A robot builder needs a drive for one joint of a large arm: an AC servo motor with a toothed output shaft, a brake that holds with the power off, and shaft position feedback. The joint reverses every few seconds, and a failed motor is changed whole. We need 6,000 a year.

The motor bolts to an oil-filled gearbox with a 95 H7 pilot bore, 25 mm deep, and four M8 screws on a 145 mm circle. Beyond the bore a 32 mm passage leads to the wheel. The wheel needs 15 teeth of module 1.5, 20 degrees, profile shift +0.3, 12 mm wide, with their tip 102 mm ahead of the mounting face. The robot's harness brings its own gasketed gland cover, held by two M4 screws 68 mm apart. Its sockets need a 19 × 28 mm window facing the gearbox and 30 mm of room inside. The controller reads resolvers or serial encoders.

We build motors and drive components on our own winding, machining, gear-cutting, heat-treatment, press and moulding lines. Our suppliers cover castings, forgings, extrusions, sintered parts, rubber, magnets and bearings.

| Target | Value |
|---|---|
| Continuous rating | 10 N m at 3,000 rpm, air at 40 °C |
| Single moves | 30 N m peak, 4,000 rpm |
| Inverter | 400 V; 9 A continuous, 27 A peak |
| Brake | holds 12 N m unpowered, 24 V release |
| Cogging, peak to peak | 1 % of rated torque at most |
| Bearing fatigue life | 20,000 h at mean 7 N m, 2,000 rpm |
| Winding temperature | 155 °C at most (class F) |
| Room behind mounting face | 205 mm long, 145 mm square; one side may reach 105 mm from the axis |
| Mass | 14 kg at most |
| Sealing | IP54 with gland cover on |
| Works cost | about 450 dollars |

# The design

## What the gearbox does to the motor

The pitch radius is 1.5 × 15 / 2 = 11.25 mm. At 30 N m the tooth force is 30 / 0.01125 / cos 20° = 2.8 kN, and it acts 96 mm ahead of the mounting face. This overhung load sizes the shaft and the front bearing. Heat sizes the winding, and the M8 bolt circle limits the body.

## Choices that fix the layout

| Choice | Option | Outcome |
|---|---|---|
| Body width | 110 mm | same air-gap shear needs a stack 75 × (130/110)² = 105 mm long; the motor reaches 212 mm, over the 205 limit |
| | 145 mm | stator grows to 136 mm, radius 68; the M8 heads start at 72.5 − 6.5 = 66 mm |
| | **130 mm** | 122 mm stator; corner channels clear the M8 heads by 1.5 mm |
| Output teeth | cut on the shaft | all 280 mm goes through the furnace and may warp |
| | **separate pinion** | only 79.5 mm goes through the furnace |
| Brake place | ahead of the rotor | a leaking shaft seal oils the lining |
| | **behind the rear bearing** | dry, and reached from the cover |
| Brake type | permanent magnet | release current must be held in a band |
| | **springs** | plain 24 V releases it |
| Feedback | encoder | electronics beside a body near 100 °C |
| | **resolver** | only windings and iron |

The length adds up as 15.5 flange, 101 frame, 38.5 rear housing, 0.8 gasket and 26.2 cover: 182 mm.

## Teeth beyond the end of the shaft

The tooth root is 19.65 mm in diameter. A 17 mm shaft inside it would leave 1.3 mm of wall, so the shaft stops 22 mm behind the teeth. The pinion's hollow shank, 28.5 mm outside, slides over the shaft and passes the 32 mm passage.

It is pressed on two seats, 24 and 17 mm, with 0.03 mm of interference. The 24 mm seat alone carries about 38 MPa over 19 mm: 38 × π × 24 × 19 × 0.12 × 12 mm = 78 N m, over twice the peak. A low key backs it up, and an M6 screw draws the pinion against the shaft's end.

The shaft leaves the pinion at 24 mm. Bending there is 2,800 × 73.5 / 1,357 mm³ = 152 MPa, and the same again where the 25 mm seal track ends. Ground blends replace shoulders, and induction hardening raises the endurance to about 220 MPa.

## Bearings

The bearings stand 107.5 mm apart and the teeth overhang the front one by 98 mm, so it carries 1.91 times the tooth force. At 7 N m that is 1.27 kN. A 6206 (19.5 kN) lasts (19.5 / 1.27)³ million turns, about 30,000 h at 2,000 rpm. The lighter 6006 would reach about 10,000 h. The front bearing locates the shaft. The rear 6205 floats against a wave spring.

The front bearing's inner ring is pressed on against the shaft's collar, and the wave spring pushes that collar forward against it. There is no retaining ring ahead of it: the ring's groove would see about 110 MPa before its notch effect, with an estimated safety of only 1.2 under endless peak torque, and a break there would part the arm from its brake. The plain 30 mm journal sees 2,800 × 90 / 2,651 mm³ = 95 MPa at the bearing's edge.

## Torque without cogging

With a 74 mm bore and a 75 mm stack, 10 N m needs 10 / (2π × 0.037² × 0.075) = 15.5 kPa of shear, moderate for a motor cooled through its frame. There are twelve slots, a coil on each tooth, and eight poles. The cogging period is 360 / 24 = 15°, so the magnets stand in two rows 7.5° apart. With crowned magnets the estimate is 0.6 % of rating.

Each coil has 38 turns of 1.25 mm wire. The estimated need at top speed is 355 V; 43 turns would take it past 400 V.

## A stator that stays tight

The stack is shrunk in by 0.09 mm. Aluminium outgrows steel by 122 × 11×10⁻⁶ = 0.0013 mm/K, so that grip is gone 67 K above room temperature. The middle 45 mm is therefore bonded with epoxy cured at 150 °C, and the frame presses on it at all lower temperatures.

## The brake as a unit

Six springs give about 97 N each. On two faces of 34 mm mean radius, at a friction of 0.35, they hold 2 × 0.35 × 580 × 0.034 = 13.8 N m. Six equal spacers set the 0.2 mm air gap. Every screw clamps through one, so tightening does not bend the bearing shield. The brake is closed and tested on the bench.

## Pieces, materials, processes

The cost aim favours an extruded frame over a cast one and 0.5 mm core sheet over thinner grades. At 6,000 a year, dies pay for the housing, cover and sheets.

| Pieces | Material | Process and what it asks |
|---|---|---|
| Front flange | A356 | gravity die cast for its thick ears; draft, 1 mm stock on turned faces |
| Stator frame | 6063-T6 | extruded; one constant section, bored |
| Rear housing, cover | A380 | die cast; draft, cored holes |
| Stator and rotor sheets | M400-50A | stamped, baked into packs |
| Coil insulators | PBT-GF30 | injection moulded, hollow saddle |
| Shaft | 42CrMo4 | turned, induction hardened, ground |
| Pinion | 16MnCr5 | turned, hobbed with free run-out, case hardened, ground |
| Balance plates | brass C260 | blanked, bored |
| Brake hub | C45 | turned, broached, hobbed |
| Counterplate; armature | C45; S235 | blanked, ground flat |
| Brake body | S235 | turned, milled, zinc plated |
| Brake spacers | 11SMnPb30 | turned |
| Friction disc | phenolic compound | pressed in a mould, faced |
| Brake springs | spring steel | coiled |
| Resolver mount | 6061-T6 | turned |
| Resolver clamps; exit plate | S355; S235 | stamped |
| Plug bracket | DX51D | blanked, folded once |
| Gaskets, transport membrane; label | NBR; PET | die cut |

Bearings, resolver, magnets, wire, slot insulation, thermistors, seals, plugs, keys and screws are bought.

## Oil, dust and cables

An O-ring seals the pilot and a lip seal the shaft. O-rings seal both frame spigots. Pads stop the 1 mm flat gaskets at 0.8 mm. The exit gasket is a narrow frame, because its two M4 screws give only about 7 kN.

Phase and thermistor leads pass the bearing shield through two grommets. Phases, earth, brake and thermistors use eight pins of a nine-pin plug; the resolver has its own six-pin plug. Both lie across the box with their mouths over the harness window.

## Assembly and service

1. Wind the stator, shrink and bond it into the frame from the front.
2. Build the rotor and press the flange on by the bearing's inner ring. Fit the seal, then the pinion, whose shank is wider than the seal's lip. The pinion needs about 17 kN, taken by the shaft's rear shoulder, so no bearing carries it.
3. Join rotor and frame; add the rear housing, hub and brake.
4. Fit exit plate, plugs, resolver mount and resolver; set its angle, clamp it, close the cover.

Four cover screws give access to plugs, resolver and then brake. Before the cover comes off, the supply must be locked off, the inverter left to discharge and the arm propped, because the power plug is live and nothing but this brake holds the arm. To change the motor, the cover comes off, the two sockets are pulled, and the gland cover and the four M8 screws are undone.

## Check against the brief

| Target | Verdict |
|---|---|
| 10 N m at 3,000 rpm | to be tested in a heat run |
| 30 N m, 4,000 rpm | to be tested; shaft bending 152 MPa against about 220 MPa |
| Inverter | to be tested; 7.5 A, 24 A and 355 V estimated |
| Brake 12 N m | to be tested on each brake unit; 13.8 N m at friction 0.35, and 12 N m needs about 0.30; release at 24 V to be tested with it |
| Cogging 1 % | to be tested; 0.6 % estimated |
| Bearing life | met, about 30,000 h at the front bearing for 20,000 h asked; grease life to be tested |
| Winding 155 °C | to be tested; about 125 °C estimated |
| Room | met: 182 of 205 mm long, 130 of 145 mm square, box to 93 of 105 mm |
| Mass | met by estimate, 12 of 14 kg |
| IP54 | to be tested |
| Interfaces | met for bolt circle (four 9 mm holes on 145 mm), teeth (15 of module 1.5, shift +0.3, 12 mm wide, tip at 102 mm), gland cover (two M4 threads 68 mm apart), socket room (30 mm before the plugs) and bore depth (the nose takes 19 of 25 mm); the 95 mm pilot is h6, which leaves 0 to 0.057 mm of play in the H7 bore; window met: 19 × 28 mm in the exit plate, and the housing's opening behind it narrows with its draft from 19.5 × 28.5 to 19.1 × 28.1 mm. The die's front half cores it 0.5 mm larger each way, because at 19 × 28 mm draft would narrow it to 18.6 × 27.6 mm, and a core grown from behind would catch under the box's end wall |
| Cost | not costed; extruded frame and 0.5 mm sheet serve it, but quotes and line times have to be added up before we order dies |

Weak spots, all still open:
- Only the front bearing's press fit holds the shaft endwise against a push toward the brake; a push-off test has to show that it does before we release the motor for production.
- At peak the teeth carry 233 N per mm of width, so the gearbox wheel should be crowned; please confirm that it is.
- NBR rings and PBT insulators run warm at the continuous rating. The heat run has to measure both; FKM and PPS must replace them if they pass their makers' limits.
- The flange's thick ears freeze last; the first castings need X-rays, and the die larger risers if these show pores.
- Once the transport membrane is off, the box is open until the gland cover is on; your fitting instructions must keep the membrane in place until the harness is about to be fitted.

Each motor needs a leaflet, not yet among its parts, on locking off the supply, waiting for the inverter to discharge and propping the arm. These steps belong in your service manual before the first motor is changed.

design.py (build123d, millimetres) builds the pieces and their assembly, and ends with product, the parts list, where each made piece names the folder of its shop programs. Its other words: bodies: what moves as one, the first standing still; joins: how the copies of a body hold; joints: a tree, each at 0 in the pose drawn; after: joints that move first; stops: copies that meet at the end of a range; springs: their two ends; cables: drawn only; order: each copy with the way it comes from, and how far; show: about six seconds of the product at work; stands: false if it is held, hung or bolted down; mounted: what a wall, door or bench holds; part_of: the larger machine; in_place: wound, tied or threaded where it sits; yearly: how many are made in a year; spec: the ratings, loads, sizes and flows of such a product; drives: what moves each axis; tolerances: datums, sizes and fits that matter, by piece. Part 1 of 2:

FILE: design.py
"""AC servo motor for a robot joint: 130 mm flange, pinion, spring-applied brake and resolver.

Every piece is drawn with the motor's axis as its Z. A size that ends in _X is a station along that axis,
counted from the flange's mounting face toward the cover. Seen from the cover, the box lies toward -X.
"""

import functools
import itertools
import math

from build123d import *


# Section shared by frame, rear housing and cover
SIDE, FLAT = 130, 82
CHANNEL_R, EDGE_R, ROOT_R = 64.5, 3, 2
TIE_PCD, TIE_ANGLE, TIE_HOLE = 136, 31, 6.6
FRAME_X, HOUSING_X, SEAM_X, END_X = 15.5, 116.5, 155, 182
STATOR_D, FRONT_SPIGOT_D, SPIGOT_L, SPIGOT_BORE, SPIGOT_PLAY = 122, 124, 5, 114.6, 0.02
SPIGOT_CORD, SPIGOT_GROOVE_W, SPIGOT_GROOVE_H = 1.5, 2.2, 1.25
TIE_THREAD_L = 15

# The stack is shrunk in at both ends and bonded between them. The epoxy cures at 150 C, when the frame has grown clear of
# the stack, so the frame presses on it at every temperature that the thermistors allow
BOND_D, BOND_LAND = 122.2, 15

# Fits and casting allowances
SLIP, CLOSE, SHRINK, CORE_PRESS, PRESS, BEARING_GRIP = 0.04, 0.02, 0.09, 0.05, 0.03, 0.01
STOCK, FLANGE_STOCK, DRAFT_OUT, DRAFT_IN, LEAD_IN = 0.5, 1, 0.7, 1.5, 0.5
WALL, BOSS_WALL = 3.5, 3

# Front flange: pilot and bolt circle are those of the robot's own gearbox, not of a catalogue flange
FLANGE_R, FLANGE_TIP_D = 22, 160
BOLT_PCD, BOLT_HOLE = 145, 9  # for four M8
PILOT_D, PILOT_L = 95, 15
PILOT_RING, PILOT_CORD, PILOT_RING_X = 89.5, 3, -7.5
PILOT_GROOVE_D, PILOT_GROOVE_W = 90.2, 4
NOSE_D, NOSE_X = 56, -19
TIE_SLOT, FRONT_SEAT_X = 13.5, 9.5
FLANGE_FLOOR_X, FLANGE_HUB_D, FLANGE_HUB_X, FLANGE_RIB_X = 6, 71, 15, 9
PILOT_CORE_D, PILOT_CORE_X, RIB = 83, -11, 3

# Bearings, seal and rings as bore, outside, width
FRONT_BEARING, FRONT_BEARING_X = (30, 62, 16), -6  # 6206-2RZ, with non-contact seals
REAR_BEARING, REAR_BEARING_X = (25, 52, 15), 102  # 6205-2RZ, with non-contact seals
SEAL, SEAL_X, SEAL_STOP_D, RELIEF_D = (25, 47, 7), -18.5, 42, 54
WAVE_SPRING, WAVE_T = (44, 51, 2), 0.5
BORE_CLIP, HUB_CLIP = (55, 65, 2), (16.2, 21, 1)  # DIN 472 62, DIN 471 17
CLIP_PLAY, BORE_GROOVE_W = 0.1, 2.15

# Rear housing and box
BOX_X, BOX_OUT, BOX_KNEE, BOX_END = 125, 93, 74, 63
GROOVE_W, GROOVE_LIP, GROOVE_R, REAR_SEAT_X = 14, 1.5, 2.5, 128
ROOM_R, BOX_FLOOR_X = 60.5, 129
SHIELD_X, WELL_X, BRAKE_X = 118, 121.5, 122
REAR_HUB_D, SHIELD_BORE = 61, 44
BRAKE_BOSS_D, BRAKE_BOSS_X = 10, 112
POST_PCD, POST_ANGLES, POST_D, POST_RIB, POST_X, POST_THREAD_L = 103, (0, 105, 255), 8, 4, 151, 8
EAR_CORE_AT, EAR_CORE_D, EAR_CORE_X, TAP_CORE = (57.5, -33), 8, 138, (4, 12)
EARTH_AT, EARTH_ANGLE, EARTH_BOSS_D, EARTH_X, EARTH_THREAD_L = (-52.5, -17), 18, 8, 137, 8.5
GROMMETS, GROMMET = [(-52, -5), (-52, 5)], (6, 8, 9.4)  # bore, hole, flange

# Cover, gaskets, exit plate and label
GASKET_T, GASKET_GAP = 1, 0.8  # NBR of 50 Shore A
PAD_D, PAD_HOLE = 7.8, 8.2  # pads under the screws stop the squeeze at a fifth
COVER_RIM, COVER_STEP, CROWN_R, COVER_R, COVER_BOX_R, COVER_EDGE_R = 2, 0.4, 480, 14, 6, 2.5
COVER_SEAT_X, COVER_RECESS, COVER_HOLE, BOX_SCREW = 164.5, 10.5, 5.5, (-56, 31)
COVER_BACK, COVER_THREAD_L = 2.5, 11.5
PRY_SLOT, PRY_AT = (8, 1.2, 1.5), 22
EXIT_T, BLANK_T, EXIT_PLAY = 4, 0.5, 0.3
HORN, HORN_R = (2.5, 4), 1.5  # the plate's ends reach into the housing's corners
LABEL, LABEL_X = (45, 32, 0.2), 78.5

# Cable exit: the robot's harness brings its own gasketed gland cover, which seals and grips the cables.
# Two M4 screws hold that cover in the exit plate's free threads, and its sockets pass the window
WINDOW, WINDOW_Y, WINDOW_R = (19, 28), 5, 3
WINDOW_EXTRA = 0.5  # the housing's opening starts larger, so that its draft leaves the window free
GLAND_SCREWS = [(-77, 34), (-77, -34)]
EXIT_SCREW_Y, EXIT_HOLE = 26.5, 4.5
GASKET_OPENING = 57  # it leaves a narrow frame of rubber, which two M4 screws can squeeze down to the pads

# Pinion
TIP_X, CONE_X, SHANK_X, PINION_END_X = -102, -57, -52.5, -22.5
MODULE, TEETH, SHIFT, TEETH_L = 1.5, 15, 0.3, 12
HOB_R = 24.5
SHANK_D, CROSS_HOLE, CROSS_HOLE_X, PINION_ANGLE = 28.5, 7, -45.5, 335

# The pinion is pressed on two seats and drawn against the shaft's end, so no shoulder notches the shaft where it leaves the pinion.
# The peak tooth load bends it there by 152 MPa; the hardened seat endures 220 (DIN 743)
PINION_BORE, KEY_SEAT, BORE_CONE_X, KEY_RELIEF = 24, 17, (-43, -49.5), (20.5, 3)
PINION_HOLE, PINION_SINK, PINION_SEAT_X = 6.6, 11, -86

# Stator: 12 slots
SLOTS, STATOR_BORE, SHEET, SHEETS = 12, 74, 0.5, 150
TOOTH_W, SLOT_IN, SLOT_OUT, SLOT_MOUTH, SLOT_R = 10, 38.8, 53.5, 3, 0.5
LINER_T, CUFF, WEDGE_T, SEPARATOR_CUFF = 0.25, 3, 0.5, 8
SADDLE_R, CAP_WALL, CHEEKS_H, COIL_GAP = 1.5, 1.5, (9, 12.5), 1.5
LOBE_D, LOBE_H, LOBE_PLAY, LOBE_ANGLES = 16, 0.9, 0.1, (150, 330)
THERMISTOR, THERMISTOR_AT, THERMISTOR_ANGLES = (4, 8, 1.6), 42.5, (90, 120, 150)  # one in each phase

# Rotor: 8 poles. The magnets are crowned, and their two rows stand half a cogging period apart, which leaves 0.6 % of cogging
POLES, CORE_D, MAGNET_T, MAGNET_R, MAGNET_ARC, MAGNET_ROWS, BAND_T = 8, 57, 7, 18, 39, 2, 0.5
SKEW = 180 / math.lcm(SLOTS, POLES)
CORE_SEAT, CORE_RIB, CORE_TAB = 36, (2.8, 1.2), (6, 2)
BALANCE_D, BALANCE_T = 71, 4
BALANCE_BORE = CORE_SEAT + CORE_PRESS - SHRINK  # shrunk on at 200 C, so that the brass stays tight on a hot rotor

# Shaft and keys (DIN 6885: width, length, depth in the shaft, depth in the hub, height)
SHAFT_X, KEY_SEAT_X, JOURNAL_X, SHAFT_END_X = -68, -48, -12.5, 178.5
BLENDS = ((6, 4), (2.5, 10), (2.5, 3))  # length and root radius of the cones up to pinion seat, seal track and front journal
COLLAR_D, SHOULDER_D, HUB_SEAT, RESOLVER_SEAT, NUT_D, NUT_PITCH = 39, 31, 17, 12.7, 12, 1
PINION_KEY, PINION_KEY_X, SHAFT_THREAD_L = (5, 12, 1.9, 1.2, 3), -57, 14
HUB_KEY, RESOLVER_KEY, CENTRE_D = (5, 12, 3, 2.3, 5), (3, 8, 1.8, 1.4, 3), 4

# The coil lifts the armature over a gap of up to 0.3 when hot and at 21.6 V
BRAKE_D, BRAKE_PLAY, BRAKE_PCD, AIR_GAP, NOTCH_PLAY, NOTCH_R, SCREW_NOTCH = 94, 0.1, 84, 0.2, 0.1, 1.5, 10
PLATE_D = 93  # the blanked rims of armature and counterplate stay clear of the posts that pilot the body
COUNTER_T, COUNTER_BORE, COUNTER_HOLE, SUNK_HOLE, COUNTERSINK, ARMATURE_T, ARMATURE_BORE = 2.8, 40, 5.8, 3.4, 6.8, 4.8, 38
DISC_D, DISC_T, LINING_BORE, LINING_STEP = 74, 5, 62, 1
HUB_X, HUB_L, HUB_TEETH, HUB_PLAY = 120, 14, 22, 0.15
BODY_L, BODY_BORE, COIL_GROOVE, LEAD_HOLE, LEAD_Z, BODY_THREAD_L = 19, 27, (54, 72, 13), 4, 10, 13.5
SPACER_D, SPACER_END_D, SPACER_END_L, SPACER_SEAT_L, SPACER_SINK = 9, 7.2, 2, 3, 7.6
SPRING_PCD, SPRING_D, SPRING_WIRE, SPRING_COILS, SPRING_FREE, SPRING_L, SPRING_POCKET = 83, 7.5, 1.3, 6.5, 19.3, 14, 8
BRAKE_ANGLES, SPACER_ANGLES, SPRING_ANGLES, LEAD_ANGLE, BRAKE_HOLE = (0, 120, 240), (60, 180, 300), range(30, 360, 60), 195, 5.5

# Resolver, size 21, and its mount, which the housing centres and carries clear of the brake
RESOLVER_D, RESOLVER_L, RESOLVER_BORE, RESOLVER_FLANGE, RESOLVER_ROTOR_L = 52.4, 21, 34, (56, 4), 15
MOUNT_D, MOUNT_T, MOUNT_GAP, MOUNT_RING_D, MOUNT_BORE, MOUNT_HOLE, HEAD_HOLE = 110, 2.5, 0.5, 72, 35, 4.5, 9.5
CLAMP, CLAMP_PCD, CLAMP_HOLE, CLAMP_ANGLES = (10.6, 10, 3), 64, 3.4, (60, 180, 300)
HEEL_D, HEEL_H = 69, 0.5

# Plugs (columns, rows, pitch) and their bracket. They lie across the box with their mouths over the window,
# and have 30 mm before them for the harness's sockets
PLUG_AT, PLUG_L, PLUG_SEAT = (-75.5, -19), 18, 8
POWER_PLUG, POWER_X, SIGNAL_PLUG, SIGNAL_X = (3, 3, 5.08), 157.5, (3, 2, 3), 142
BRACKET_T, BRACKET_R, BRACKET_W, BRACKET_FOOT, BRACKET_CORNER, BRACKET_X = 2, 1.6, 23, 21, 9, 169
PEG_D, PEG_Y = 3, -20.5
LUG = (8, 0.8, 13, 3.6)  # ring, thickness, reach, barrel

# ISO 4762 head and key; ISO 261 coarse pitch
HEADS = {3: (5.5, 2.5), 4: (7, 3), 5: (8.5, 4), 6: (10, 5)}
PITCH = {3: 0.5, 4: 0.7, 5: 0.8, 6: 1}
LOCK_WASHER, SMALL_WASHER = (6.1, 9.9, 1.6), (4.1, 7, 1.2)  # DIN 7980, 6 and 4
EARTH_WASHER = (5.3, 9, 0.6)  # serrated; through these the cover's screws earth it

# Sizes that follow from these
HALF = SIDE / 2
SPIGOT_X = FRAME_X + SPIGOT_L
STACK_X, STACK_L = SPIGOT_X + LEAD_IN, SHEET * SHEETS
STACK_END_X = STACK_X + STACK_L
FRONT_RING, REAR_RING = (d - 2 * SPIGOT_GROOVE_H for d in (FRONT_SPIGOT_D, STATOR_D))
HOUSING_L, BOX_Z = SEAM_X - HOUSING_X, BOX_X - HOUSING_X
COVER_X = SEAM_X + GASKET_GAP
COVER_L = END_X - COVER_X
SEAM_INSET = (SEAM_X - BOX_X) * math.tan(math.radians(DRAFT_OUT))
EXIT_X = BOX_X - GASKET_GAP - EXIT_T
TIP_D = MODULE * (TEETH + 2 + 2 * SHIFT)
HOB_AXIS = TIP_D / 2 - 2.25 * MODULE + HOB_R
CORE_X, CORE_END_X = STACK_X - BALANCE_T, STACK_END_X + BALANCE_T
FRONT_BEARING_END_X = FRONT_BEARING_X + FRONT_BEARING[2]
WAVE_X = REAR_BEARING_X + REAR_BEARING[2]
DISC_X = BRAKE_X + COUNTER_T
ARMATURE_X = DISC_X + DISC_T
BODY_X = ARMATURE_X + ARMATURE_T + AIR_GAP
BODY_END_X, NOTCH_AT = BODY_X + BODY_L, BRAKE_PCD / 2 - 3 * NOTCH_PLAY
MOUNT_X = BODY_END_X + MOUNT_GAP
RESOLVER_X = MOUNT_X + MOUNT_T
NUT_X = RESOLVER_X + RESOLVER_ROTOR_L
CLAMP_X = RESOLVER_X + RESOLVER_FLANGE[1]
HUB_KEY_X = HUB_X + HUB_L / 2
RESOLVER_KEY_X = RESOLVER_X + (RESOLVER_ROTOR_L - 2) / 2
COIL_IN, COIL_OUT = SLOT_IN + LINER_T + WEDGE_T, SLOT_OUT - 2 * LINER_T
COIL_W, SADDLE_H = TOOTH_W + 2 * LINER_T, CUFF + SADDLE_R
PACK, MAGNET_L, CROWN_AT = SHEETS // MAGNET_ROWS, STACK_L / MAGNET_ROWS, CORE_D / 2 + MAGNET_T - MAGNET_R
ROW_ANGLES = [180 / POLES + side * SKEW / 2 for side in (1, -1)]
WINDOW_AT = (-(HALF + EXIT_PLAY + EXIT_T + WINDOW[0] / 2), WINDOW_Y)
SLOT_SLOPE = math.tan(math.pi / SLOTS)


def polar(radius, angle):
    return radius * math.cos(math.radians(angle)), radius * math.sin(math.radians(angle))


def rotated(point, angle):
    cos, sin = polar(1, angle)
    return point[0] * cos - point[1] * sin, point[0] * sin + point[1] * cos


QUARTERS = (0, 90, 180, 270)
TIE_V, TIE_U = polar(TIE_PCD / 2, TIE_ANGLE)
TIES = [rotated((TIE_V, TIE_U), a) for a in QUARTERS]
COVER_SCREWS = [BOX_SCREW if a == 180 else rotated((TIE_V, -TIE_U), a) for a in QUARTERS]
BOLTS = [polar(BOLT_PCD / 2, 45 + a) for a in QUARTERS]
BRAKE_SCREWS = [polar(BRAKE_PCD / 2, a) for a in BRAKE_ANGLES]
SPACERS = [polar(BRAKE_PCD / 2, a) for a in SPACER_ANGLES]
POSTS = [polar(POST_PCD / 2, a) for a in POST_ANGLES]
EXIT_SCREWS = [(PLUG_AT[0], EXIT_SCREW_Y), (PLUG_AT[0], -EXIT_SCREW_Y)]
SPRINGS = [polar(SPRING_PCD / 2, a) for a in SPRING_ANGLES]
LOBES = [polar(STATOR_D / 2 + LOBE_H - LOBE_D / 2, a) for a in LOBE_ANGLES]
CLAMP_SCREWS = [polar(CLAMP_PCD / 2, a) for a in CLAMP_ANGLES]


# Sketches and features that several pieces use


def half_section(points):
    """A half section of (diameter, z) points, to be revolved about Z; a third number rounds that corner."""
    with BuildSketch(Plane.XZ) as sketch:
        Polygon(*[(d / 2, z) for d, z, *_ in points], align=None)
        for d, z, radius in [point for point in points if len(point) == 3]:
            fillet(sketch.vertices().sort_by_distance((d / 2, z, 0))[0], radius)
    return sketch.sketch


def ring_section(bore, outside, width, edge=0.0, z=0.0):
    """The half section of a ring that stands on z, with chamfered edges."""
    with BuildSketch(Plane.XZ) as sketch:
        with Locations((bore / 2, z)):
            Rectangle((outside - bore) / 2, width, align=Align.MIN)
        if edge:
            chamfer(sketch.vertices(), edge)
    return sketch.sketch


def circles(places, d, z=0.0):
    with BuildSketch(Plane.XY.offset(z)) as sketch:
        with Locations(*places):
            Circle(d / 2)
    return sketch.sketch


def lifted(sketch, z):
    return sketch.moved(Location((0, 0, z)))


def drill_point(d):
    return d / 2 / math.tan(math.radians(59))


def drill_depth(d, thread_length):
    return thread_length + 3 * PITCH[d]


def tapped_hole(d, length):
    """A blind tapped hole from z = 0 downward: the thread, and the tap drill beyond it."""
    core, depth = d - PITCH[d], drill_depth(d, length)
    with BuildPart() as hole:
        revolve(half_section([(0, 0), (d, 0), (d, -length), (core, -length), (core, -depth), (0, -depth - drill_point(core))]), Axis.Z)
    return hole.part


def box_corners(inset=0.0, start=45):
    """The box's outline, from where it leaves the round body."""
    slope = math.atan2((FLAT - BOX_END) / 2, BOX_OUT - BOX_KNEE)
    knee = -BOX_KNEE + inset * math.tan(slope / 2)
    end = BOX_END / 2 - inset * math.tan(math.pi / 4 - slope / 2)
    upper = [(-start, FLAT / 2 - inset), (knee, FLAT / 2 - inset), (inset - BOX_OUT, end)]
    return upper + [(x, -y) for x, y in reversed(upper)]


def outline(inset=0.0, box=False):
    """Four flats with a channel at each corner, with or without the box."""
    with BuildSketch() as sketch:
        Rectangle(SIDE - 2 * inset, FLAT - 2 * inset)
        Rectangle(FLAT - 2 * inset, SIDE - 2 * inset)
        Circle(CHANNEL_R - inset)
        if box:
            Polygon(*box_corners(inset), align=None)
        fillet([v for v in sketch.vertices() if math.hypot(v.X, v.Y) > HALF], EDGE_R)
        fillet([v for v in sketch.vertices() if math.hypot(v.X, v.Y) < HALF], ROOT_R)
    return sketch.sketch


def corner_reliefs(screws, width, floor, blend=0.0):
    """Room for a screw head on the ear beside each channel: open to the flat, into which it may blend, and from floor outward to the channel."""
    with BuildSketch() as sketch:
        for x, y in screws:
            out, side = Vector(math.copysign(1, x), 0), Vector(0, math.copysign(1, y))
            if abs(y) > abs(x):
                out, side = side, out
            in_box = out.X < 0
            with Locations((x, y)):
                Circle(width / 2)
            spans = [(-width / 2, width / 2, 0)] if in_box else [(0, 12, -width / 2), (floor - width / 2, 12, 0)]
            for low, high, start in spans:
                corners = [Vector(x, y) + out * v + side * u for v, u in ((low, start), (high, start), (high, 14), (low, 14))]
                with BuildLine():
                    Polyline(*corners, close=True)
                make_face()
            if blend and not in_box:
                foot = Vector(x, y) + out * (HALF - TIE_V - blend) - side * (width / 2)
                lip = foot + out * (blend * math.sin(math.radians(75))) - side * (blend * (1 - math.cos(math.radians(75))))
                with BuildLine():
                    TangentArc(foot, lip, tangent=out)
                    Polyline(lip, lip + out * 2, lip + out * 2 + side * width / 2, foot + side, foot)
                make_face()
    return sketch.sketch


def tie_grooves():
    return corner_reliefs(TIES, GROOVE_W, GROOVE_LIP, GROOVE_R)


def room(depth=0.0):
    """The inside of housing and cover at a depth from their seam; the wall swells round grooves and screws."""
    inset = depth * math.tan(math.radians(DRAFT_IN))
    boss = COVER_RECESS / 2 + BOSS_WALL + inset
    with BuildSketch() as sketch:
        Circle(ROOM_R - inset)
        with PolarLocations(0, 2, angular_range=180):
            Rectangle(2 * (HALF - WALL - SEAM_INSET - inset), 2 * polar(ROOM_R, TIE_ANGLE)[1])
        Polygon(*box_corners(WALL + SEAM_INSET + inset, start=52), align=None)
        with Locations(*TIES):
            Circle(GROOVE_W / 2 + WALL + inset, mode=Mode.SUBTRACT)
        with Locations(*COVER_SCREWS):
            Circle(boss, mode=Mode.SUBTRACT)
        with Locations(BOX_SCREW):
            Rectangle(2 * boss, FLAT / 2 - BOX_SCREW[1], align=(Align.CENTER, Align.MIN), mode=Mode.SUBTRACT)
        fillet([v for v in sketch.vertices() if abs(v.Y - BOX_SCREW[1]) > 0.01], 1.5)
    return sketch.sketch


def window(z=0.0, extra=0.0):
    with BuildSketch(Plane.XY.offset(z)) as sketch:
        with Locations(WINDOW_AT):
            RectangleRounded(WINDOW[0] + extra, WINDOW[1] + extra, WINDOW_R)
    return sketch.sketch


def spigot_profile(seat, root, way):
    """Diameters and stations of a spigot that enters the frame, from its end to its root. way: +1 if it points along Z."""
    d, end = seat - SPIGOT_PLAY, root + way * SPIGOT_L
    return [(d - 2 * LEAD_IN, end), (d, end - way * LEAD_IN), (d, root)]


def spigot_groove_x(root, way):
    return root + way * (SPIGOT_L - LEAD_IN) / 2


def gap_flank(teeth, shift=0.0, play=0.0, count=5):
    """Points on one flank of a tooth gap on +X, from the base circle outward: 20 degree involute of MODULE; play widens the gap."""
    pitch, pressure = MODULE * teeth / 2, math.radians(20)
    base, tip = pitch * math.cos(pressure), pitch + MODULE * (1.2 + shift)
    involute = lambda a: math.tan(a) - a
    at_pitch = (math.pi * MODULE / 4 - shift * MODULE * math.tan(pressure) + play / 2) / pitch
    spread = lambda r: math.degrees(at_pitch - involute(pressure) + involute(math.acos(base / r)))
    return [polar(r, spread(r)) for r in (base + (tip - base) * (k / count) ** 1.5 for k in range(count + 1))]


def gear_gap(teeth, shift=0.0, play=0.0):
    flank, root = gap_flank(teeth, shift, play), MODULE * (teeth / 2 - 1.25 + shift)
    with BuildSketch() as sketch:
        with BuildLine():
            for side in (1, -1):
                Spline(*[(x, side * y) for x, y in flank])
                Line((flank[0][0], side * flank[0][1]), (root + 0.3, side * flank[0][1] * 0.9))
            ThreePointArc((root + 0.3, flank[0][1] * 0.9), (root, 0), (root + 0.3, -flank[0][1] * 0.9))
            Line(flank[-1], (flank[-1][0], -flank[-1][1]))
        make_face()
    return sketch.sketch


def keyway(key, bore):
    """A DIN 6885 keyway in a hub, on +X."""
    with BuildSketch() as sketch:
        Rectangle(bore / 2 + key[3], key[0], align=(Align.MIN, Align.CENTER))
    return sketch.sketch


# Housings


def flange_front_profile():
    """The turned front of the flange, from the seal's boss out to the mounting face."""
    return [(NOSE_D - 6, NOSE_X), (NOSE_D - 2, NOSE_X), (NOSE_D, NOSE_X + 1), (NOSE_D, -PILOT_L), (PILOT_D - 2, -PILOT_L), (PILOT_D, 1 - PILOT_L), (PILOT_D, 0)]


def seal_seat_profile():
    stop = SEAL_X + SEAL[2]
    return [(SEAL[1] + 2 * LEAD_IN, NOSE_X), (SEAL[1], NOSE_X + LEAD_IN), (SEAL[1], stop), (SEAL_STOP_D, stop), (SEAL_STOP_D, FRONT_BEARING_X - 2)]


def front_seat_profile():
    d = FRONT_BEARING[1]
    return [(d + 2 * LEAD_IN, FLANGE_HUB_X), (d, FLANGE_HUB_X - LEAD_IN), (d, FRONT_BEARING_X), (RELIEF_D, FRONT_BEARING_X), (RELIEF_D, FRONT_BEARING_X - 2)]


@functools.cache
def flange_casting():
    """The flange as it leaves the gravity die, which parts at the plate's rear face."""
    back, top, slope = FRAME_X + FLANGE_STOCK, SPIGOT_X + FLANGE_STOCK, math.tan(math.radians(DRAFT_IN))
    with BuildPart() as casting:
        with BuildSketch(Plane.XY.offset(back)):
            RectangleRounded(SIDE, SIDE, FLANGE_R)
        extrude(amount=-back - FLANGE_STOCK, taper=DRAFT_OUT)
        extrude(circles([(0, 0)], PILOT_D + 3 * FLANGE_STOCK, -FLANGE_STOCK), -PILOT_L, taper=DRAFT_IN)
        extrude(circles([(0, 0)], NOSE_D + 3 * FLANGE_STOCK, -PILOT_L - FLANGE_STOCK), NOSE_X + PILOT_L, taper=DRAFT_IN)
        extrude(circles([(0, 0)], FRONT_SPIGOT_D + 3 * FLANGE_STOCK, back), SPIGOT_L, taper=DRAFT_IN)

        # Room for the end turns, and the coring of the pilot round the bearing's hub
        hub_top = FLANGE_HUB_X + FLANGE_STOCK
        with BuildSketch(Plane.XZ) as pocket:
            Polygon((0, top), (SPIGOT_BORE / 2, top), (SPIGOT_BORE / 2 - (top - FLANGE_FLOOR_X) * slope, FLANGE_FLOOR_X),
                    (PILOT_CORE_D / 2, FLANGE_FLOOR_X), (PILOT_CORE_D / 2 - (FLANGE_FLOOR_X - PILOT_CORE_X) * slope, PILOT_CORE_X),
                    (FLANGE_HUB_D / 2 + (hub_top - PILOT_CORE_X) * slope, PILOT_CORE_X), (FLANGE_HUB_D / 2, hub_top), (0, hub_top), align=None)
            fillet([v for v in pocket.vertices() if v.Y < FLANGE_FLOOR_X + 1], 1.5)
        revolve(axis=Axis.Z, mode=Mode.SUBTRACT)
        with BuildSketch(Plane.XY.offset(PILOT_CORE_X - 1)):
            with PolarLocations((FLANGE_HUB_D + PILOT_CORE_D) / 4 + 1, 8):
                Rectangle(11, RIB + 1.5)
        extrude(amount=FLANGE_FLOOR_X - PILOT_CORE_X, taper=DRAFT_IN)

        # The ribs fall toward the rim, clear of the end turns
        with BuildPart():
            with BuildSketch(Plane.XY.offset(FLANGE_FLOOR_X - 1)):
                with PolarLocations((FLANGE_HUB_D + SPIGOT_BORE) / 4, 8):
                    Rectangle((SPIGOT_BORE - FLANGE_HUB_D) / 2 + 3, RIB + 0.5)
            extrude(amount=FLANGE_RIB_X - FLANGE_FLOOR_X + 1, taper=DRAFT_IN)
            revolve(half_section([(2 * COIL_IN - 4, FLANGE_RIB_X + 0.5), (2 * COIL_OUT + 4, FLANGE_FLOOR_X - 0.8), (SIDE, FLANGE_FLOOR_X - 0.8), (SIDE, FLANGE_RIB_X + 0.5)]), Axis.Z, mode=Mode.SUBTRACT)

        # The bearing's seat is cored; the nose is left solid under its riser
        extrude(circles([(0, 0)], FRONT_BEARING[1] - 2 * FLANGE_STOCK, hub_top), FRONT_BEARING_X - FLANGE_HUB_X, taper=DRAFT_IN, mode=Mode.SUBTRACT)

        # Slots for the tie screws' heads, and the bolt holes
        with BuildSketch(Plane.XY.offset(-FLANGE_STOCK)):
            with PolarLocations(0, 4):
                with Locations((TIE_V + 6, TIE_U)):
                    SlotCenterToCenter(12, TIE_SLOT)
        extrude(amount=FRONT_SEAT_X + FLANGE_STOCK, taper=DRAFT_IN, mode=Mode.SUBTRACT)
        extrude(circles(BOLTS, BOLT_HOLE - 2 * FLANGE_STOCK, -FLANGE_STOCK), back + FLANGE_STOCK, taper=DRAFT_IN, mode=Mode.SUBTRACT)
    return casting.part


def make_front_flange():
    far, tip = 2 * SIDE, FLANGE_TIP_D
    with BuildPart() as flange:
        add(flange_casting())
        front = seal_seat_profile()[::-1] + flange_front_profile()
        revolve(half_section([(0, front[0][1]), *front, (far, 0), (far, NOSE_X - 2), (0, NOSE_X - 2)]), Axis.Z, mode=Mode.SUBTRACT)
        revolve(ring_section(PILOT_GROOVE_D, PILOT_D + 2, PILOT_GROOVE_W, z=PILOT_RING_X - PILOT_GROOVE_W / 2), Axis.Z, mode=Mode.SUBTRACT)
        revolve(half_section([(SPIGOT_BORE - 2, SPIGOT_X), *spigot_profile(FRONT_SPIGOT_D, FRAME_X, 1), (tip, FRAME_X), (tip + 10, FRAME_X - 4), (far, FRAME_X - 4),
                              (far, SPIGOT_X + 2), (SPIGOT_BORE - 2, SPIGOT_X + 2)]), Axis.Z, mode=Mode.SUBTRACT)
        revolve(ring_section(FRONT_RING, FRONT_SPIGOT_D + 2, SPIGOT_GROOVE_W, z=spigot_groove_x(FRAME_X, 1) - SPIGOT_GROOVE_W / 2), Axis.Z, mode=Mode.SUBTRACT)
        revolve(half_section([(0, SPIGOT_X), (FLANGE_HUB_D + 2, SPIGOT_X), (FLANGE_HUB_D + 2, FLANGE_HUB_X), *front_seat_profile(), (0, FRONT_BEARING_X - 2)]), Axis.Z, mode=Mode.SUBTRACT)
        revolve(ring_section(FRONT_BEARING[1] - 2, BORE_CLIP[1], BORE_GROOVE_W, z=FRONT_BEARING_END_X), Axis.Z, mode=Mode.SUBTRACT)
        extrude(circles(BOLTS, BOLT_HOLE), FRAME_X, mode=Mode.SUBTRACT)
        extrude(circles(TIES, TIE_HOLE), FRAME_X, mode=Mode.SUBTRACT)
    return flange.part


def frame_bore_profile():
    length = HOUSING_X - FRAME_X
    return [(FRONT_SPIGOT_D + 1, 0), (FRONT_SPIGOT_D, 1), (FRONT_SPIGOT_D, SPIGOT_L), (STATOR_D, STACK_X - FRAME_X), (STATOR_D, length - 1), (STATOR_D + 1, length)]


def bond_profile():
    """The recess for the stack's epoxy, in the frame's own Z"""
    first, last = STACK_X - FRAME_X + BOND_LAND, STACK_END_X - FRAME_X - BOND_LAND
    return [(STATOR_D, first), (BOND_D, first), (BOND_D, last), (STATOR_D, last)]


def make_stator_frame():
    length, bore = HOUSING_X - FRAME_X, frame_bore_profile()
    with BuildPart() as frame:
        extrude(outline(), length)
        revolve(half_section([(0, 0), *bore[:4], *bond_profile(), *bore[4:], (0, length)]), Axis.Z, mode=Mode.SUBTRACT)
        # Two blind grooves clock the stack and stop it as it drops into the hot frame; both O-rings seal clear of them
        extrude(circles(LOBES, LOBE_D), STACK_END_X - FRAME_X, mode=Mode.SUBTRACT)
        with Locations(*[Location((x, y, z), (turn, 0, 0)) for x, y in TIES for z, turn in ((0, 180), (length, 0))]):
            add(tapped_hole(6, TIE_THREAD_L), mode=Mode.SUBTRACT)
    return frame.part


def rear_seat_profile():
    """The rear bearing's seat and the lip for the wave spring, in the housing's own Z."""
    d, mouth, lip = REAR_BEARING[1], REAR_BEARING_X - HOUSING_X, WAVE_X + WAVE_SPRING[2] - HOUSING_X
    return [(d + 2 * LEAD_IN, mouth), (d, mouth + LEAD_IN), (d, lip), (SHIELD_BORE, lip), (SHIELD_BORE, BRAKE_X - HOUSING_X + 1)]


def housing_pins():
    """Core pins for the holes of tie and brake screws, and for the heavy ears under the cover's screws"""
    with BuildPart() as cores:
        extrude(circles([rotated(EAR_CORE_AT, a) for a in QUARTERS], EAR_CORE_D, -STOCK), EAR_CORE_X - HOUSING_X + STOCK, taper=DRAFT_IN)
        extrude(circles(TIES, TIE_HOLE - STOCK, -STOCK), REAR_SEAT_X - HOUSING_X + STOCK, taper=DRAFT_IN)
        extrude(circles(BRAKE_SCREWS, TAP_CORE[0], BRAKE_BOSS_X - HOUSING_X), BRAKE_X - BRAKE_BOSS_X + STOCK, taper=2)
    return cores.part


@functools.cache
def housing_casting():
    """The rear housing as it leaves the die, which parts at the box's front face."""
    top, shield, pad = HOUSING_L + STOCK, SHIELD_X - HOUSING_X, BRAKE_X - HOUSING_X + STOCK
    hub, floor, well = REAR_BEARING_X - HOUSING_X - STOCK, BOX_FLOOR_X - HOUSING_X, WELL_X - HOUSING_X
    with BuildPart() as casting:
        extrude(lifted(outline(), BOX_Z), -BOX_Z - STOCK, taper=DRAFT_OUT)
        with BuildSketch(Plane.XY.offset(-STOCK)):
            with Locations((-HALF - EXIT_PLAY, 0)):
                with GridLocations(0, FLAT, 1, 2):
                    RectangleRounded(*[2 * (size + EXIT_PLAY + 0.15) for size in HORN], ROOT_R)
        extrude(amount=BOX_Z + STOCK, taper=1, mode=Mode.SUBTRACT)
        extrude(lifted(outline(box=True), BOX_Z), top - BOX_Z, taper=DRAFT_OUT)
        extrude(lifted(tie_grooves(), top), REAR_SEAT_X - HOUSING_X - top, taper=DRAFT_OUT, mode=Mode.SUBTRACT)
        extrude(circles([(0, 0)], STATOR_D + 3 * STOCK, -STOCK), -SPIGOT_L, taper=DRAFT_IN)
        extrude(circles(COVER_SCREWS, TAP_CORE[0], top), -TAP_CORE[1], taper=2, mode=Mode.SUBTRACT)

        # Rooms for brake and plugs
        with BuildPart(mode=Mode.SUBTRACT):
            loft([lifted(room(HOUSING_L - well), well), lifted(room(-STOCK), top)], ruled=True)
            fillet(faces().sort_by(Axis.Z)[0].edges(), 1)
            extrude(half_section([(-2 * ROOM_R, well), (-2 * ROOM_R - 1, floor), (-2 * SIDE, floor), (-2 * SIDE, well)]), FLAT / 2, both=True, mode=Mode.SUBTRACT)
        extrude(circles(EXIT_SCREWS, PAD_D, BOX_Z), -GASKET_GAP, taper=5)
        extrude(window(BOX_Z, WINDOW_EXTRA), floor - BOX_Z, taper=2 * DRAFT_IN, mode=Mode.SUBTRACT)  # cored by the die's front half
        extrude(circles(EXIT_SCREWS[:1], PAD_D + 0.4, floor), BRACKET_T, taper=5)
        extrude(circles([(PLUG_AT[0], PEG_Y)], PEG_D, floor), BRACKET_T, taper=5)
        extrude(circles([(0, 0)], BRAKE_D - 0.5, well), pad - well, taper=10)
        extrude(circles([EARTH_AT], EARTH_BOSS_D + 1.6, well), EARTH_X - WELL_X, taper=2 * DRAFT_IN)

        # Three posts pilot the brake and carry the resolver's mount, which their ribs centre
        spread = 2 * (top - well) * math.tan(math.radians(DRAFT_IN))
        extrude(circles(POSTS, POST_D + spread, well), POST_X - WELL_X + STOCK, taper=DRAFT_IN)
        with BuildSketch(Plane.XY.offset(well)):
            for angle in POST_ANGLES:
                start, in_wall = (MOUNT_D - spread) / 2 - STOCK, (HALF - WALL / 2) / max(map(abs, polar(1, angle)))
                with Locations(Location((*polar(start, angle), 0), angle)):
                    Rectangle(in_wall - start, POST_RIB + spread, align=(Align.MIN, Align.CENTER))
        extrude(amount=top - well - 2 * STOCK, taper=DRAFT_IN)

        # Bearing shield with its hub, ribs and the brake's bosses
        extrude(circles([(0, 0)], SPIGOT_BORE, -SPIGOT_L - STOCK), SPIGOT_L + STOCK + shield, taper=2 * DRAFT_IN, mode=Mode.SUBTRACT)
        extrude(circles([(0, 0)], REAR_HUB_D, shield), hub - shield, taper=DRAFT_IN)
        extrude(circles(BRAKE_SCREWS, BRAKE_BOSS_D + 0.5, shield), BRAKE_BOSS_X - SHIELD_X, taper=DRAFT_IN)
        with BuildSketch(Plane.XY.offset(shield)):
            with PolarLocations((REAR_HUB_D + BRAKE_PCD) / 4 - 1, 6):
                Rectangle((BRAKE_PCD - REAR_HUB_D) / 2, RIB)
        extrude(amount=BRAKE_BOSS_X - SHIELD_X + 1, taper=DRAFT_IN)
        seat, neck, lip = REAR_BEARING[1] - 2 * STOCK, SHIELD_BORE - 2 * STOCK, WAVE_X + WAVE_SPRING[2] - HOUSING_X - STOCK
        revolve(half_section([(0, hub), (seat, hub), (seat - 0.9, lip), (neck, lip), (neck - 0.3, pad), (0, pad)]), Axis.Z, mode=Mode.SUBTRACT)
        add(housing_pins(), mode=Mode.SUBTRACT)
    return casting.part


def make_rear_housing():
    far, pad, mouth = 2 * SIDE, BRAKE_X - HOUSING_X, REAR_BEARING_X - HOUSING_X
    with BuildPart() as housing:
        add(housing_casting())
        split(bisect_by=Plane.XY.offset(HOUSING_L), keep=Keep.BOTTOM)
        revolve(half_section([(SPIGOT_BORE - 2, -SPIGOT_L), *spigot_profile(STATOR_D, 0, -1), (far, 0), (far, -SPIGOT_L - 2), (SPIGOT_BORE - 2, -SPIGOT_L - 2)]), Axis.Z, mode=Mode.SUBTRACT)
        revolve(ring_section(REAR_RING, STATOR_D + 2, SPIGOT_GROOVE_W, z=spigot_groove_x(0, -1) - SPIGOT_GROOVE_W / 2), Axis.Z, mode=Mode.SUBTRACT)
        revolve(half_section([(0, mouth - 2), (REAR_HUB_D + 2, mouth - 2), (REAR_HUB_D + 2, mouth), *rear_seat_profile(), (0, pad + 1)]), Axis.Z, mode=Mode.SUBTRACT)
        extrude(circles([(0, 0)], BRAKE_D + BRAKE_PLAY, pad), HOUSING_L, mode=Mode.SUBTRACT)
        extrude(circles([(0, 0)], MOUNT_D, POST_X - HOUSING_X), HOUSING_L, mode=Mode.SUBTRACT)
        extrude(circles(TIES, TIE_HOLE), REAR_SEAT_X - HOUSING_X, mode=Mode.SUBTRACT)
        with Locations(*[(x, y, HOUSING_L) for x, y in COVER_SCREWS]):
            add(tapped_hole(5, COVER_THREAD_L), mode=Mode.SUBTRACT)

        # Holes for brake, resolver mount, leads, earth and exit plate
        extrude(circles(BRAKE_SCREWS, 5, pad), BRAKE_BOSS_X - BRAKE_X, mode=Mode.SUBTRACT)
        with Locations(*[(x, y, POST_X - HOUSING_X) for x, y in POSTS]):
            add(tapped_hole(4, POST_THREAD_L), mode=Mode.SUBTRACT)
        extrude(circles(GROMMETS, GROMMET[1], pad), SHIELD_X - BRAKE_X, mode=Mode.SUBTRACT)
        extrude(circles(EXIT_SCREWS, EXIT_HOLE, BOX_Z - GASKET_GAP), BOX_FLOOR_X - BOX_X + GASKET_GAP + BRACKET_T, mode=Mode.SUBTRACT)
        with Locations((*EARTH_AT, EARTH_X - HOUSING_X)):
            add(tapped_hole(4, EARTH_THREAD_L), mode=Mode.SUBTRACT)
    return housing.part


def dome(drop=0.0):
    """All that lies under the cover's crowned back, lowered by drop."""
    with BuildPart() as crown:
        with BuildSketch(Plane.XZ):
            with Locations((0, COVER_L - drop - CROWN_R)):
                Circle(CROWN_R)
            with Locations((0, -2)):
                Rectangle(2 * SIDE, 2 * COVER_L, align=Align.MIN, mode=Mode.INTERSECT)
        revolve(axis=Axis.Z)
    return crown.part.rotate(Axis.Z, 45)


def shoulder_blend(inset, drop, side):
    """What the radius takes off the cover's back along one sloping shoulder of the box."""
    _, knee, end = [Vector(x, side * y, -1) for x, y in box_corners(SEAM_INSET + inset + 0.05)[:3]]
    shoulder = Plane((knee + end) / 2, x_dir=(knee - end).normalized().cross(Vector(0, 0, side)), z_dir=(0, 0, 1))
    with BuildPart() as rounded:
        with Locations(shoulder):
            Box(HALF, HALF, 2 * COVER_L, align=(Align.MIN, Align.CENTER, Align.MIN))
        add(dome(drop - 0.1), mode=Mode.INTERSECT)
        fillet(rounded.faces().sort_by(Axis.Z)[-1].edges().sort_by_distance(shoulder.origin)[0], COVER_BOX_R - inset)
    with BuildPart() as blend:
        with Locations(shoulder * Location((COVER_BOX_R + 1, 0, 1))):
            Box(2 * COVER_BOX_R, (knee - end).length + 3 * COVER_BOX_R, COVER_L, align=(Align.MAX, Align.CENTER, Align.MIN))
        add(rounded.part, mode=Mode.SUBTRACT)
    return blend.part


def pillow(inset, drop):
    """The cover's rounded back: a large radius along the three flats, a smaller one round the box."""
    half, end = HALF - SEAM_INSET - inset, BOX_OUT - SEAM_INSET - inset
    with BuildPart() as flats:
        with Locations((half, 0, -1)):
            Box(half + BOX_OUT + 5, 2 * half, 2 * COVER_L, align=(Align.MAX, Align.CENTER, Align.MIN))
        add(dome(drop), mode=Mode.INTERSECT)
        fillet([e for e in flats.faces().sort_by(Axis.Z)[-1].edges() if e.center().X > -BOX_OUT], COVER_R - inset)
    with BuildPart() as box_end:
        with Locations((-end, 0, -1)):
            Box(end + SIDE, FLAT + SIDE, 2 * COVER_L, align=(Align.MIN, Align.CENTER, Align.MIN))
        add(dome(drop - 0.05), mode=Mode.INTERSECT)
        fillet(box_end.faces().sort_by(Axis.Z)[-1].edges().sort_by(Axis.X)[0], COVER_BOX_R - inset)
        add(flats.part, mode=Mode.INTERSECT)
        for side in (1, -1):
            add(shoulder_blend(inset, drop, side), mode=Mode.SUBTRACT)
    return box_end.part


@functools.cache
def cover_room():
    with BuildPart() as hollow:
        loft([room(), lifted(room(COVER_L), COVER_L)], ruled=True)
        add(pillow(WALL, COVER_BACK), mode=Mode.INTERSECT)
    return hollow.part


def pry_slots():
    with BuildSketch() as sketch:
        with PolarLocations(0, 3, start_angle=-90, angular_range=270):
            with Locations((HALF - SEAM_INSET, PRY_AT)):
                Rectangle(2 * PRY_SLOT[1], PRY_SLOT[0])
    return sketch.sketch


def make_cover():
    with BuildPart() as cover:
        extrude(outline(SEAM_INSET + COVER_STEP, box=True), COVER_L + 1, taper=DRAFT_OUT)
        add(dome(), mode=Mode.INTERSECT)
        fillet(cover.faces().sort_by(Axis.Z)[-1].edges(), COVER_EDGE_R)
        add(pillow(COVER_STEP, -0.05), mode=Mode.INTERSECT)
        extrude(outline(SEAM_INSET, box=True), COVER_RIM, taper=2 * DRAFT_OUT)
        extrude(circles(COVER_SCREWS, PAD_D), -GASKET_GAP, taper=5)
        add(cover_room(), mode=Mode.SUBTRACT)
        extrude(lifted(tie_grooves(), COVER_L), -COVER_L, taper=DRAFT_OUT, mode=Mode.SUBTRACT)
        extrude(lifted(corner_reliefs(COVER_SCREWS, COVER_RECESS, 0), COVER_L), COVER_SEAT_X - END_X, taper=DRAFT_IN, mode=Mode.SUBTRACT)
        extrude(circles(COVER_SCREWS, COVER_HOLE + 0.3, COVER_SEAT_X - COVER_X), SEAM_X - COVER_SEAT_X, taper=DRAFT_IN, mode=Mode.SUBTRACT)
        extrude(pry_slots(), PRY_SLOT[2], taper=5, mode=Mode.SUBTRACT)
    return cover.part


def make_cover_gasket():
    with BuildPart() as gasket:
        with BuildSketch():
            add(outline(SEAM_INSET, box=True))
            add(room(), mode=Mode.SUBTRACT)
            add(tie_grooves(), mode=Mode.SUBTRACT)
            add(circles(COVER_SCREWS, PAD_HOLE), mode=Mode.SUBTRACT)
        extrude(amount=GASKET_T)
    return gasket.part


def exit_outline():
    root = HALF + EXIT_PLAY
    upper = [(-root, FLAT / 2 - HORN[1]), (HORN[0] - root, FLAT / 2 - HORN[1]), *box_corners(start=root - HORN[0])[:3]]
    with BuildSketch() as sketch:
        Polygon(*upper, *[(x, -y) for x, y in reversed(upper)], align=None)
        fillet([v for v in sketch.vertices() if v.X < 1 - BOX_KNEE], EDGE_R)
        fillet([v for v in sketch.vertices() if abs(v.X + root) < 0.01], HORN_R / 2)
        fillet([v for v in sketch.vertices() if v.X > HORN[0] - root - 0.01], HORN_R)
    return sketch.sketch


def exit_layer(thickness, opening, screws, hole):
    with BuildPart() as layer:
        extrude(exit_outline(), thickness)
        extrude(opening, thickness, mode=Mode.SUBTRACT)
        extrude(circles(screws, hole), thickness, mode=Mode.SUBTRACT)
    return layer.part


def make_exit_gasket():
    with BuildSketch() as opening:
        with Locations((WINDOW_AT[0], 0)):
            RectangleRounded(WINDOW[0], GASKET_OPENING, WINDOW_R)
    return exit_layer(GASKET_T, opening.sketch, EXIT_SCREWS, PAD_HOLE)


def make_exit_plate():
    return exit_layer(EXIT_T, window(), EXIT_SCREWS + GLAND_SCREWS, 4)


def make_exit_membrane():
    """A self-adhesive transport seal; it is peeled off when the harness's gland cover goes on."""
    with BuildPart() as membrane:
        extrude(exit_outline(), BLANK_T)
    return membrane.part

def make_label():
    with BuildPart() as label:
        with BuildSketch():
            RectangleRounded(*LABEL[:2], 1)
        extrude(amount=LABEL[2])
    return label.part


# Pinion


def pinion_profile():
    return [(TIP_D - 1.6, TIP_X), (TIP_D, TIP_X + 0.8), (TIP_D, CONE_X), (SHANK_D - 1.2, CONE_X + 0.3), (SHANK_D, SHANK_X), (SHANK_D, PINION_END_X - 0.5), (SHANK_D - 1, PINION_END_X)]


def pinion_bore_profile():
    return [(PINION_BORE + 2 * LEAD_IN, PINION_END_X), (PINION_BORE, PINION_END_X - LEAD_IN), (PINION_BORE, BORE_CONE_X[0]), (KEY_SEAT, BORE_CONE_X[1]), (KEY_SEAT, SHAFT_X), (PINION_HOLE, SHAFT_X)]


def make_pinion():
    gap = gear_gap(TEETH, SHIFT)
    with BuildPart() as cutter:
        extrude(lifted(gap, TIP_X - 1), TEETH_L + 1, dir=(0, 0, 1))
        # The hob's run-out rises from the root without a step
        revolve(lifted(gap, TIP_X + TEETH_L), Axis((HOB_AXIS, 0, TIP_X + TEETH_L), (0, 1, 0)), 35)
    with BuildPart() as pinion:
        sink = [(PINION_HOLE, PINION_SEAT_X), (PINION_SINK, PINION_SEAT_X), (PINION_SINK, TIP_X)]
        revolve(half_section(pinion_profile() + pinion_bore_profile() + sink), Axis.Z)
        with PolarLocations(0, TEETH, start_angle=180 / TEETH):
            add(cutter.part, mode=Mode.SUBTRACT)
        # The cross hole vents the room between the two seats
        with BuildSketch(Plane.YZ):
            with Locations((0, CROSS_HOLE_X)):
                Circle(CROSS_HOLE / 2)
        extrude(amount=-SHANK_D, mode=Mode.SUBTRACT)
        # The keyway runs out in a groove at the bore's floor
        revolve(ring_section(KEY_SEAT - 1, *KEY_RELIEF, z=SHAFT_X), Axis.Z, mode=Mode.SUBTRACT)
        extrude(lifted(keyway(PINION_KEY, KEY_SEAT), SHAFT_X + 1), BORE_CONE_X[0] - SHAFT_X - 1, mode=Mode.SUBTRACT)
    return pinion.part


# Stator


def slot_corners():
    """One slot on +X, from the lower side of its mouth round to the upper side."""
    half = 180 / SLOTS
    cos, sin = polar(1, half)
    lower = [(STATOR_BORE / 2 - 1, -SLOT_MOUTH / 2), ((SLOT_IN - SLOT_MOUTH / 2 * sin) / cos, -SLOT_MOUTH / 2),
             rotated((SLOT_IN, TOOTH_W / 2), -half), rotated((SLOT_OUT, TOOTH_W / 2), -half)]
    return [*lower, (SLOT_OUT / cos, 0), *[(x, -y) for x, y in reversed(lower)]]


def slot():
    with BuildSketch() as sketch:
        Polygon(*slot_corners(), align=None)
        fillet(sketch.vertices(), SLOT_R)
    return sketch.sketch


def make_stator_lamination():
    with BuildPart() as lamination:
        with BuildSketch():
            Circle((STATOR_D + SHRINK) / 2)
            add(circles(LOBES, LOBE_D - 2 * LOBE_PLAY))
            Circle(STATOR_BORE / 2, mode=Mode.SUBTRACT)
            with PolarLocations(0, SLOTS, start_angle=180 / SLOTS):
                add(slot(), mode=Mode.SUBTRACT)
        extrude(amount=SHEET)
    return lamination.part


def make_slot_liner():
    """It lines the slot out to the tooth tips, and stands proud of the stack at both ends."""
    with BuildPart() as liner:
        with BuildSketch():
            add(slot())
            offset(slot(), -LINER_T, mode=Mode.SUBTRACT)
            Rectangle(2 * COIL_IN + 4, SLOT_MOUTH + 2 * SLOT_R, mode=Mode.SUBTRACT)
        extrude(amount=STACK_L + 2 * CUFF)
    return liner.part


def make_slot_wedge():
    """A creased strip that shuts the slot's mouth and laps over both ends of the liner."""
    half = 180 / SLOTS
    (front, front_tip), (back, back_tip) = [((u / polar(1, half)[0], 0), rotated((u, COIL_W / 2 + LINER_T), -half)) for u in (COIL_IN - WEDGE_T, COIL_IN)]
    with BuildPart() as wedge:
        with BuildSketch():
            Polygon(front, front_tip, back_tip, back, (back_tip[0], -back_tip[1]), (front_tip[0], -front_tip[1]), align=None)
        extrude(amount=STACK_L + 2 * CUFF)
    return wedge.part


def make_phase_separator():
    """A folded strip in the winding needle's lane; a leg lies on each coil, and both reach out between the end turns."""
    cos = polar(1, 180 / SLOTS)[0]
    width, start, end = 2 * COIL_GAP * cos, COIL_IN / cos, COIL_OUT / cos
    with BuildPart() as separator:
        with BuildSketch():
            SlotOverall(2 * end, width)
            SlotOverall(2 * (end - LINER_T), width - 2 * LINER_T, mode=Mode.SUBTRACT)
            with Locations((start, 0)):
                Rectangle(end, 2 * width, align=(Align.MIN, Align.CENTER), mode=Mode.INTERSECT)
        extrude(amount=STACK_L + 2 * SEPARATOR_CUFF)
    return separator.part


def coil_build(u):
    """How thick the winding lies at u along its tooth."""
    return u * SLOT_SLOPE - COIL_GAP - COIL_W / 2


def saddle_hollow():
    with BuildPart() as hollow:
        with BuildSketch():
            with Locations(((SLOT_IN + SLOT_OUT) / 2, 0)):
                RectangleRounded(SLOT_OUT - SLOT_IN - 0.4, TOOTH_W - 2 * CAP_WALL, 1)
        extrude(amount=SADDLE_H - CAP_WALL, taper=2)
    return hollow.part


def make_coil_insulator():
    """Sits on a tooth's end between the cuffs of two liners: a hollow saddle for the wire, and a cheek outside each end of the cuffs."""
    with BuildPart() as insulator:
        with BuildSketch(Plane.YZ.offset(SLOT_IN - CAP_WALL / 2)) as saddle:
            Rectangle(TOOTH_W, SADDLE_H, align=(Align.CENTER, Align.MIN))
            fillet(saddle.vertices().group_by(Axis.Y)[-1], SADDLE_R)
        extrude(amount=SLOT_OUT - SLOT_IN + CAP_WALL)
        for u, high in zip((SLOT_IN - CAP_WALL / 2, SLOT_OUT + CAP_WALL / 2), CHEEKS_H):
            with BuildSketch():
                with Locations((u, 0)):
                    RectangleRounded(CAP_WALL, 2 * (u * SLOT_SLOPE - COIL_GAP), 0.5)
            extrude(amount=high, taper=1)
        add(saddle_hollow(), mode=Mode.SUBTRACT)
    return insulator.part


def make_coil():
    """38 turns of 1.25 mm wire that lie on the lined tooth, drawn as the room that they fill"""
    def turn(u, build):
        with BuildSketch(Plane.YZ.offset(u)) as sketch:
            with Locations((0, STACK_L / 2)):
                RectangleRounded(COIL_W + 2 * build, STACK_L + 2 * (SADDLE_H + build), SADDLE_R + build)
        return sketch.sketch

    with BuildPart() as coil:
        loft([turn(u, coil_build(u)) for u in (COIL_IN, COIL_OUT)], ruled=True)
        extrude(turn(COIL_IN, 0), COIL_OUT - COIL_IN, mode=Mode.SUBTRACT)
    return coil.part


def make_thermistor():
    with BuildPart() as thermistor:
        Box(*THERMISTOR, align=(Align.CENTER, Align.CENTER, Align.MIN))
        fillet(thermistor.edges().filter_by(Axis.Z), 1)
    return thermistor.part


# Rotor


def shaft_steps():
    """Each step of the shaft as diameter, from and to."""
    ends = [(KEY_SEAT + PRESS, KEY_SEAT_X), (PINION_BORE + PRESS, PINION_END_X + LEAD_IN), (SEAL[0], JOURNAL_X), (FRONT_BEARING[0] + BEARING_GRIP, FRONT_BEARING_END_X), (COLLAR_D, CORE_X),
            (CORE_SEAT + CORE_PRESS, CORE_END_X), (SHOULDER_D, REAR_BEARING_X), (REAR_BEARING[0] + BEARING_GRIP, HUB_X), (HUB_SEAT - SLIP, RESOLVER_X),
            (RESOLVER_SEAT - CLOSE, NUT_X - 2), (NUT_D, SHAFT_END_X)]
    return [(d, start, end) for (d, end), start in zip(ends, [SHAFT_X] + [end for _, end in ends])]


def shaft_profile():
    """The steps with a lead-in on the side that each is met from; ahead of the front bearing they blend into each other."""
    points = []
    for (d, start, end), blend in itertools.zip_longest(shaft_steps(), (None, *BLENDS)):
        lead = 0.3 if d < HUB_SEAT - 1 and d != NUT_D else 0.7
        if blend:
            points[-1] += (blend[1],)
            points += [(d, start + blend[0])]
        else:
            points += [(d - 2 * lead, start), (d, start + lead)] if start < CORE_X else [(d, start)]
        points += [(d, end - lead), (d - 2 * lead, end)] if end >= CORE_X else [(d, end)]
    return points


def shaft_grooves():
    """Root diameter, start and width of the grooves for the hub's retaining ring and the thread's run-out."""
    return [(HUB_CLIP[0], HUB_X + HUB_L, HUB_CLIP[2] + CLIP_PLAY),
            (NUT_D - 1.6 * NUT_PITCH, NUT_X - 2, 2)]


def shaft_keyways():
    """Width, first and last centre, and the floor's distance from the axis."""
    keys = [(key[0], x - (key[1] - key[0]) / 2, x + (key[1] - key[0]) / 2, seat / 2 - key[2])
            for key, x, seat in ((PINION_KEY, PINION_KEY_X, KEY_SEAT), (HUB_KEY, HUB_KEY_X, HUB_SEAT), (RESOLVER_KEY, RESOLVER_KEY_X, RESOLVER_SEAT))]
    return keys + [(CORE_TAB[0] + 0.1, STACK_X - 0.5, REAR_BEARING_X, CORE_SEAT / 2 - CORE_TAB[1] - 0.3)]


def make_shaft():
    with BuildPart() as shaft:
        revolve(half_section([(0, SHAFT_X), *shaft_profile(), (CENTRE_D, SHAFT_END_X), (0, SHAFT_END_X - CENTRE_D / 2 / math.tan(math.radians(30)))]), Axis.Z)
        for root, start, width in shaft_grooves():
            revolve(ring_section(root, COLLAR_D, width, z=start), Axis.Z, mode=Mode.SUBTRACT)
        for width, first, last, floor in shaft_keyways():
            with BuildSketch(Plane.YZ.offset(floor)):
                with Locations((0, (first + last) / 2)):
                    SlotCenterToCenter(last - first, width, rotation=90)
            extrude(amount=COLLAR_D, mode=Mode.SUBTRACT)
        with Locations(Location((0, 0, SHAFT_X), (180, 0, 0))):
            add(tapped_hole(6, SHAFT_THREAD_L), mode=Mode.SUBTRACT)
    return shaft.part


def make_rotor_lamination():
    """Ribs on the rim space the magnets. They stand half the skew off the tab that clocks the sheet on the shaft; the second pack is turned over."""
    with BuildPart() as lamination:
        with BuildSketch():
            Circle(CORE_D / 2)
            with PolarLocations(CORE_D / 2, POLES, start_angle=SKEW / 2):
                Rectangle(2 * CORE_RIB[1], CORE_RIB[0])
            Circle(CORE_SEAT / 2, mode=Mode.SUBTRACT)
            with Locations((CORE_SEAT / 2, 0)):
                Rectangle(2 * CORE_TAB[1], CORE_TAB[0])
        extrude(amount=SHEET)
    return lamination.part


def make_magnet():
    with BuildPart() as magnet:
        with BuildSketch():
            Polygon((0, 0), polar(CORE_D, -MAGNET_ARC / 2), polar(CORE_D, MAGNET_ARC / 2), align=None)
            add(circles([(CROWN_AT, 0)], 2 * MAGNET_R), mode=Mode.INTERSECT)
            Circle(CORE_D / 2, mode=Mode.SUBTRACT)
        extrude(amount=MAGNET_L)
    return magnet.part


def band_outline(radius, angle):
    with BuildSketch() as sketch:
        RegularPolygon(CROWN_AT, POLES, rotation=angle)
        offset(amount=radius)
    return sketch.sketch


def make_magnet_band():
    """Wound under tension, it lies on the crowns of each row and spans the gaps between them."""
    with BuildPart() as band:
        for row, angle in enumerate(ROW_ANGLES):
            with BuildSketch(Plane.XY.offset(row * MAGNET_L)):
                add(band_outline(MAGNET_R + BAND_T, angle))
                add(band_outline(MAGNET_R, angle), mode=Mode.SUBTRACT)
            extrude(amount=MAGNET_L)
    return band.part


def make_balance_plate():
    return make_ring(BALANCE_BORE, BALANCE_D, BALANCE_T)


# Brake


def make_brake_hub():
    tip = MODULE * (HUB_TEETH + 2)
    with BuildPart() as hub:
        revolve(ring_section(HUB_SEAT, tip, HUB_L, LEAD_IN), Axis.Z)
        with BuildSketch():
            with PolarLocations(0, HUB_TEETH, start_angle=180 / HUB_TEETH):
                add(gear_gap(HUB_TEETH))
            add(keyway(HUB_KEY, HUB_SEAT))
        extrude(amount=HUB_L, mode=Mode.SUBTRACT)
    return hub.part


def disc_bore():
    with BuildSketch() as sketch:
        Circle(MODULE * (HUB_TEETH + 2) / 2 + HUB_PLAY)
        with PolarLocations(0, HUB_TEETH, start_angle=180 / HUB_TEETH):
            add(gear_gap(HUB_TEETH, play=-HUB_PLAY), mode=Mode.SUBTRACT)
        Circle(MODULE * (HUB_TEETH - 1.2) / 2)
    return sketch.sketch


def disc_blank(stock):
    """The friction disc with stock on both linings."""
    step, top, lining = LINING_STEP, DISC_T, LINING_BORE + 2 * stock
    with BuildPart() as disc:
        revolve(half_section([(0, step), (LINING_BORE - 2 * step, step), (lining, -stock), (DISC_D - 0.2, -stock), (DISC_D, top - step), (DISC_D - 0.2, top + stock),
                              (lining, top + stock), (LINING_BORE - 2 * step, top - step), (0, top - step)]), Axis.Z)
        extrude(disc_bore(), DISC_T, dir=(0, 0, 1), mode=Mode.SUBTRACT)
    return disc.part
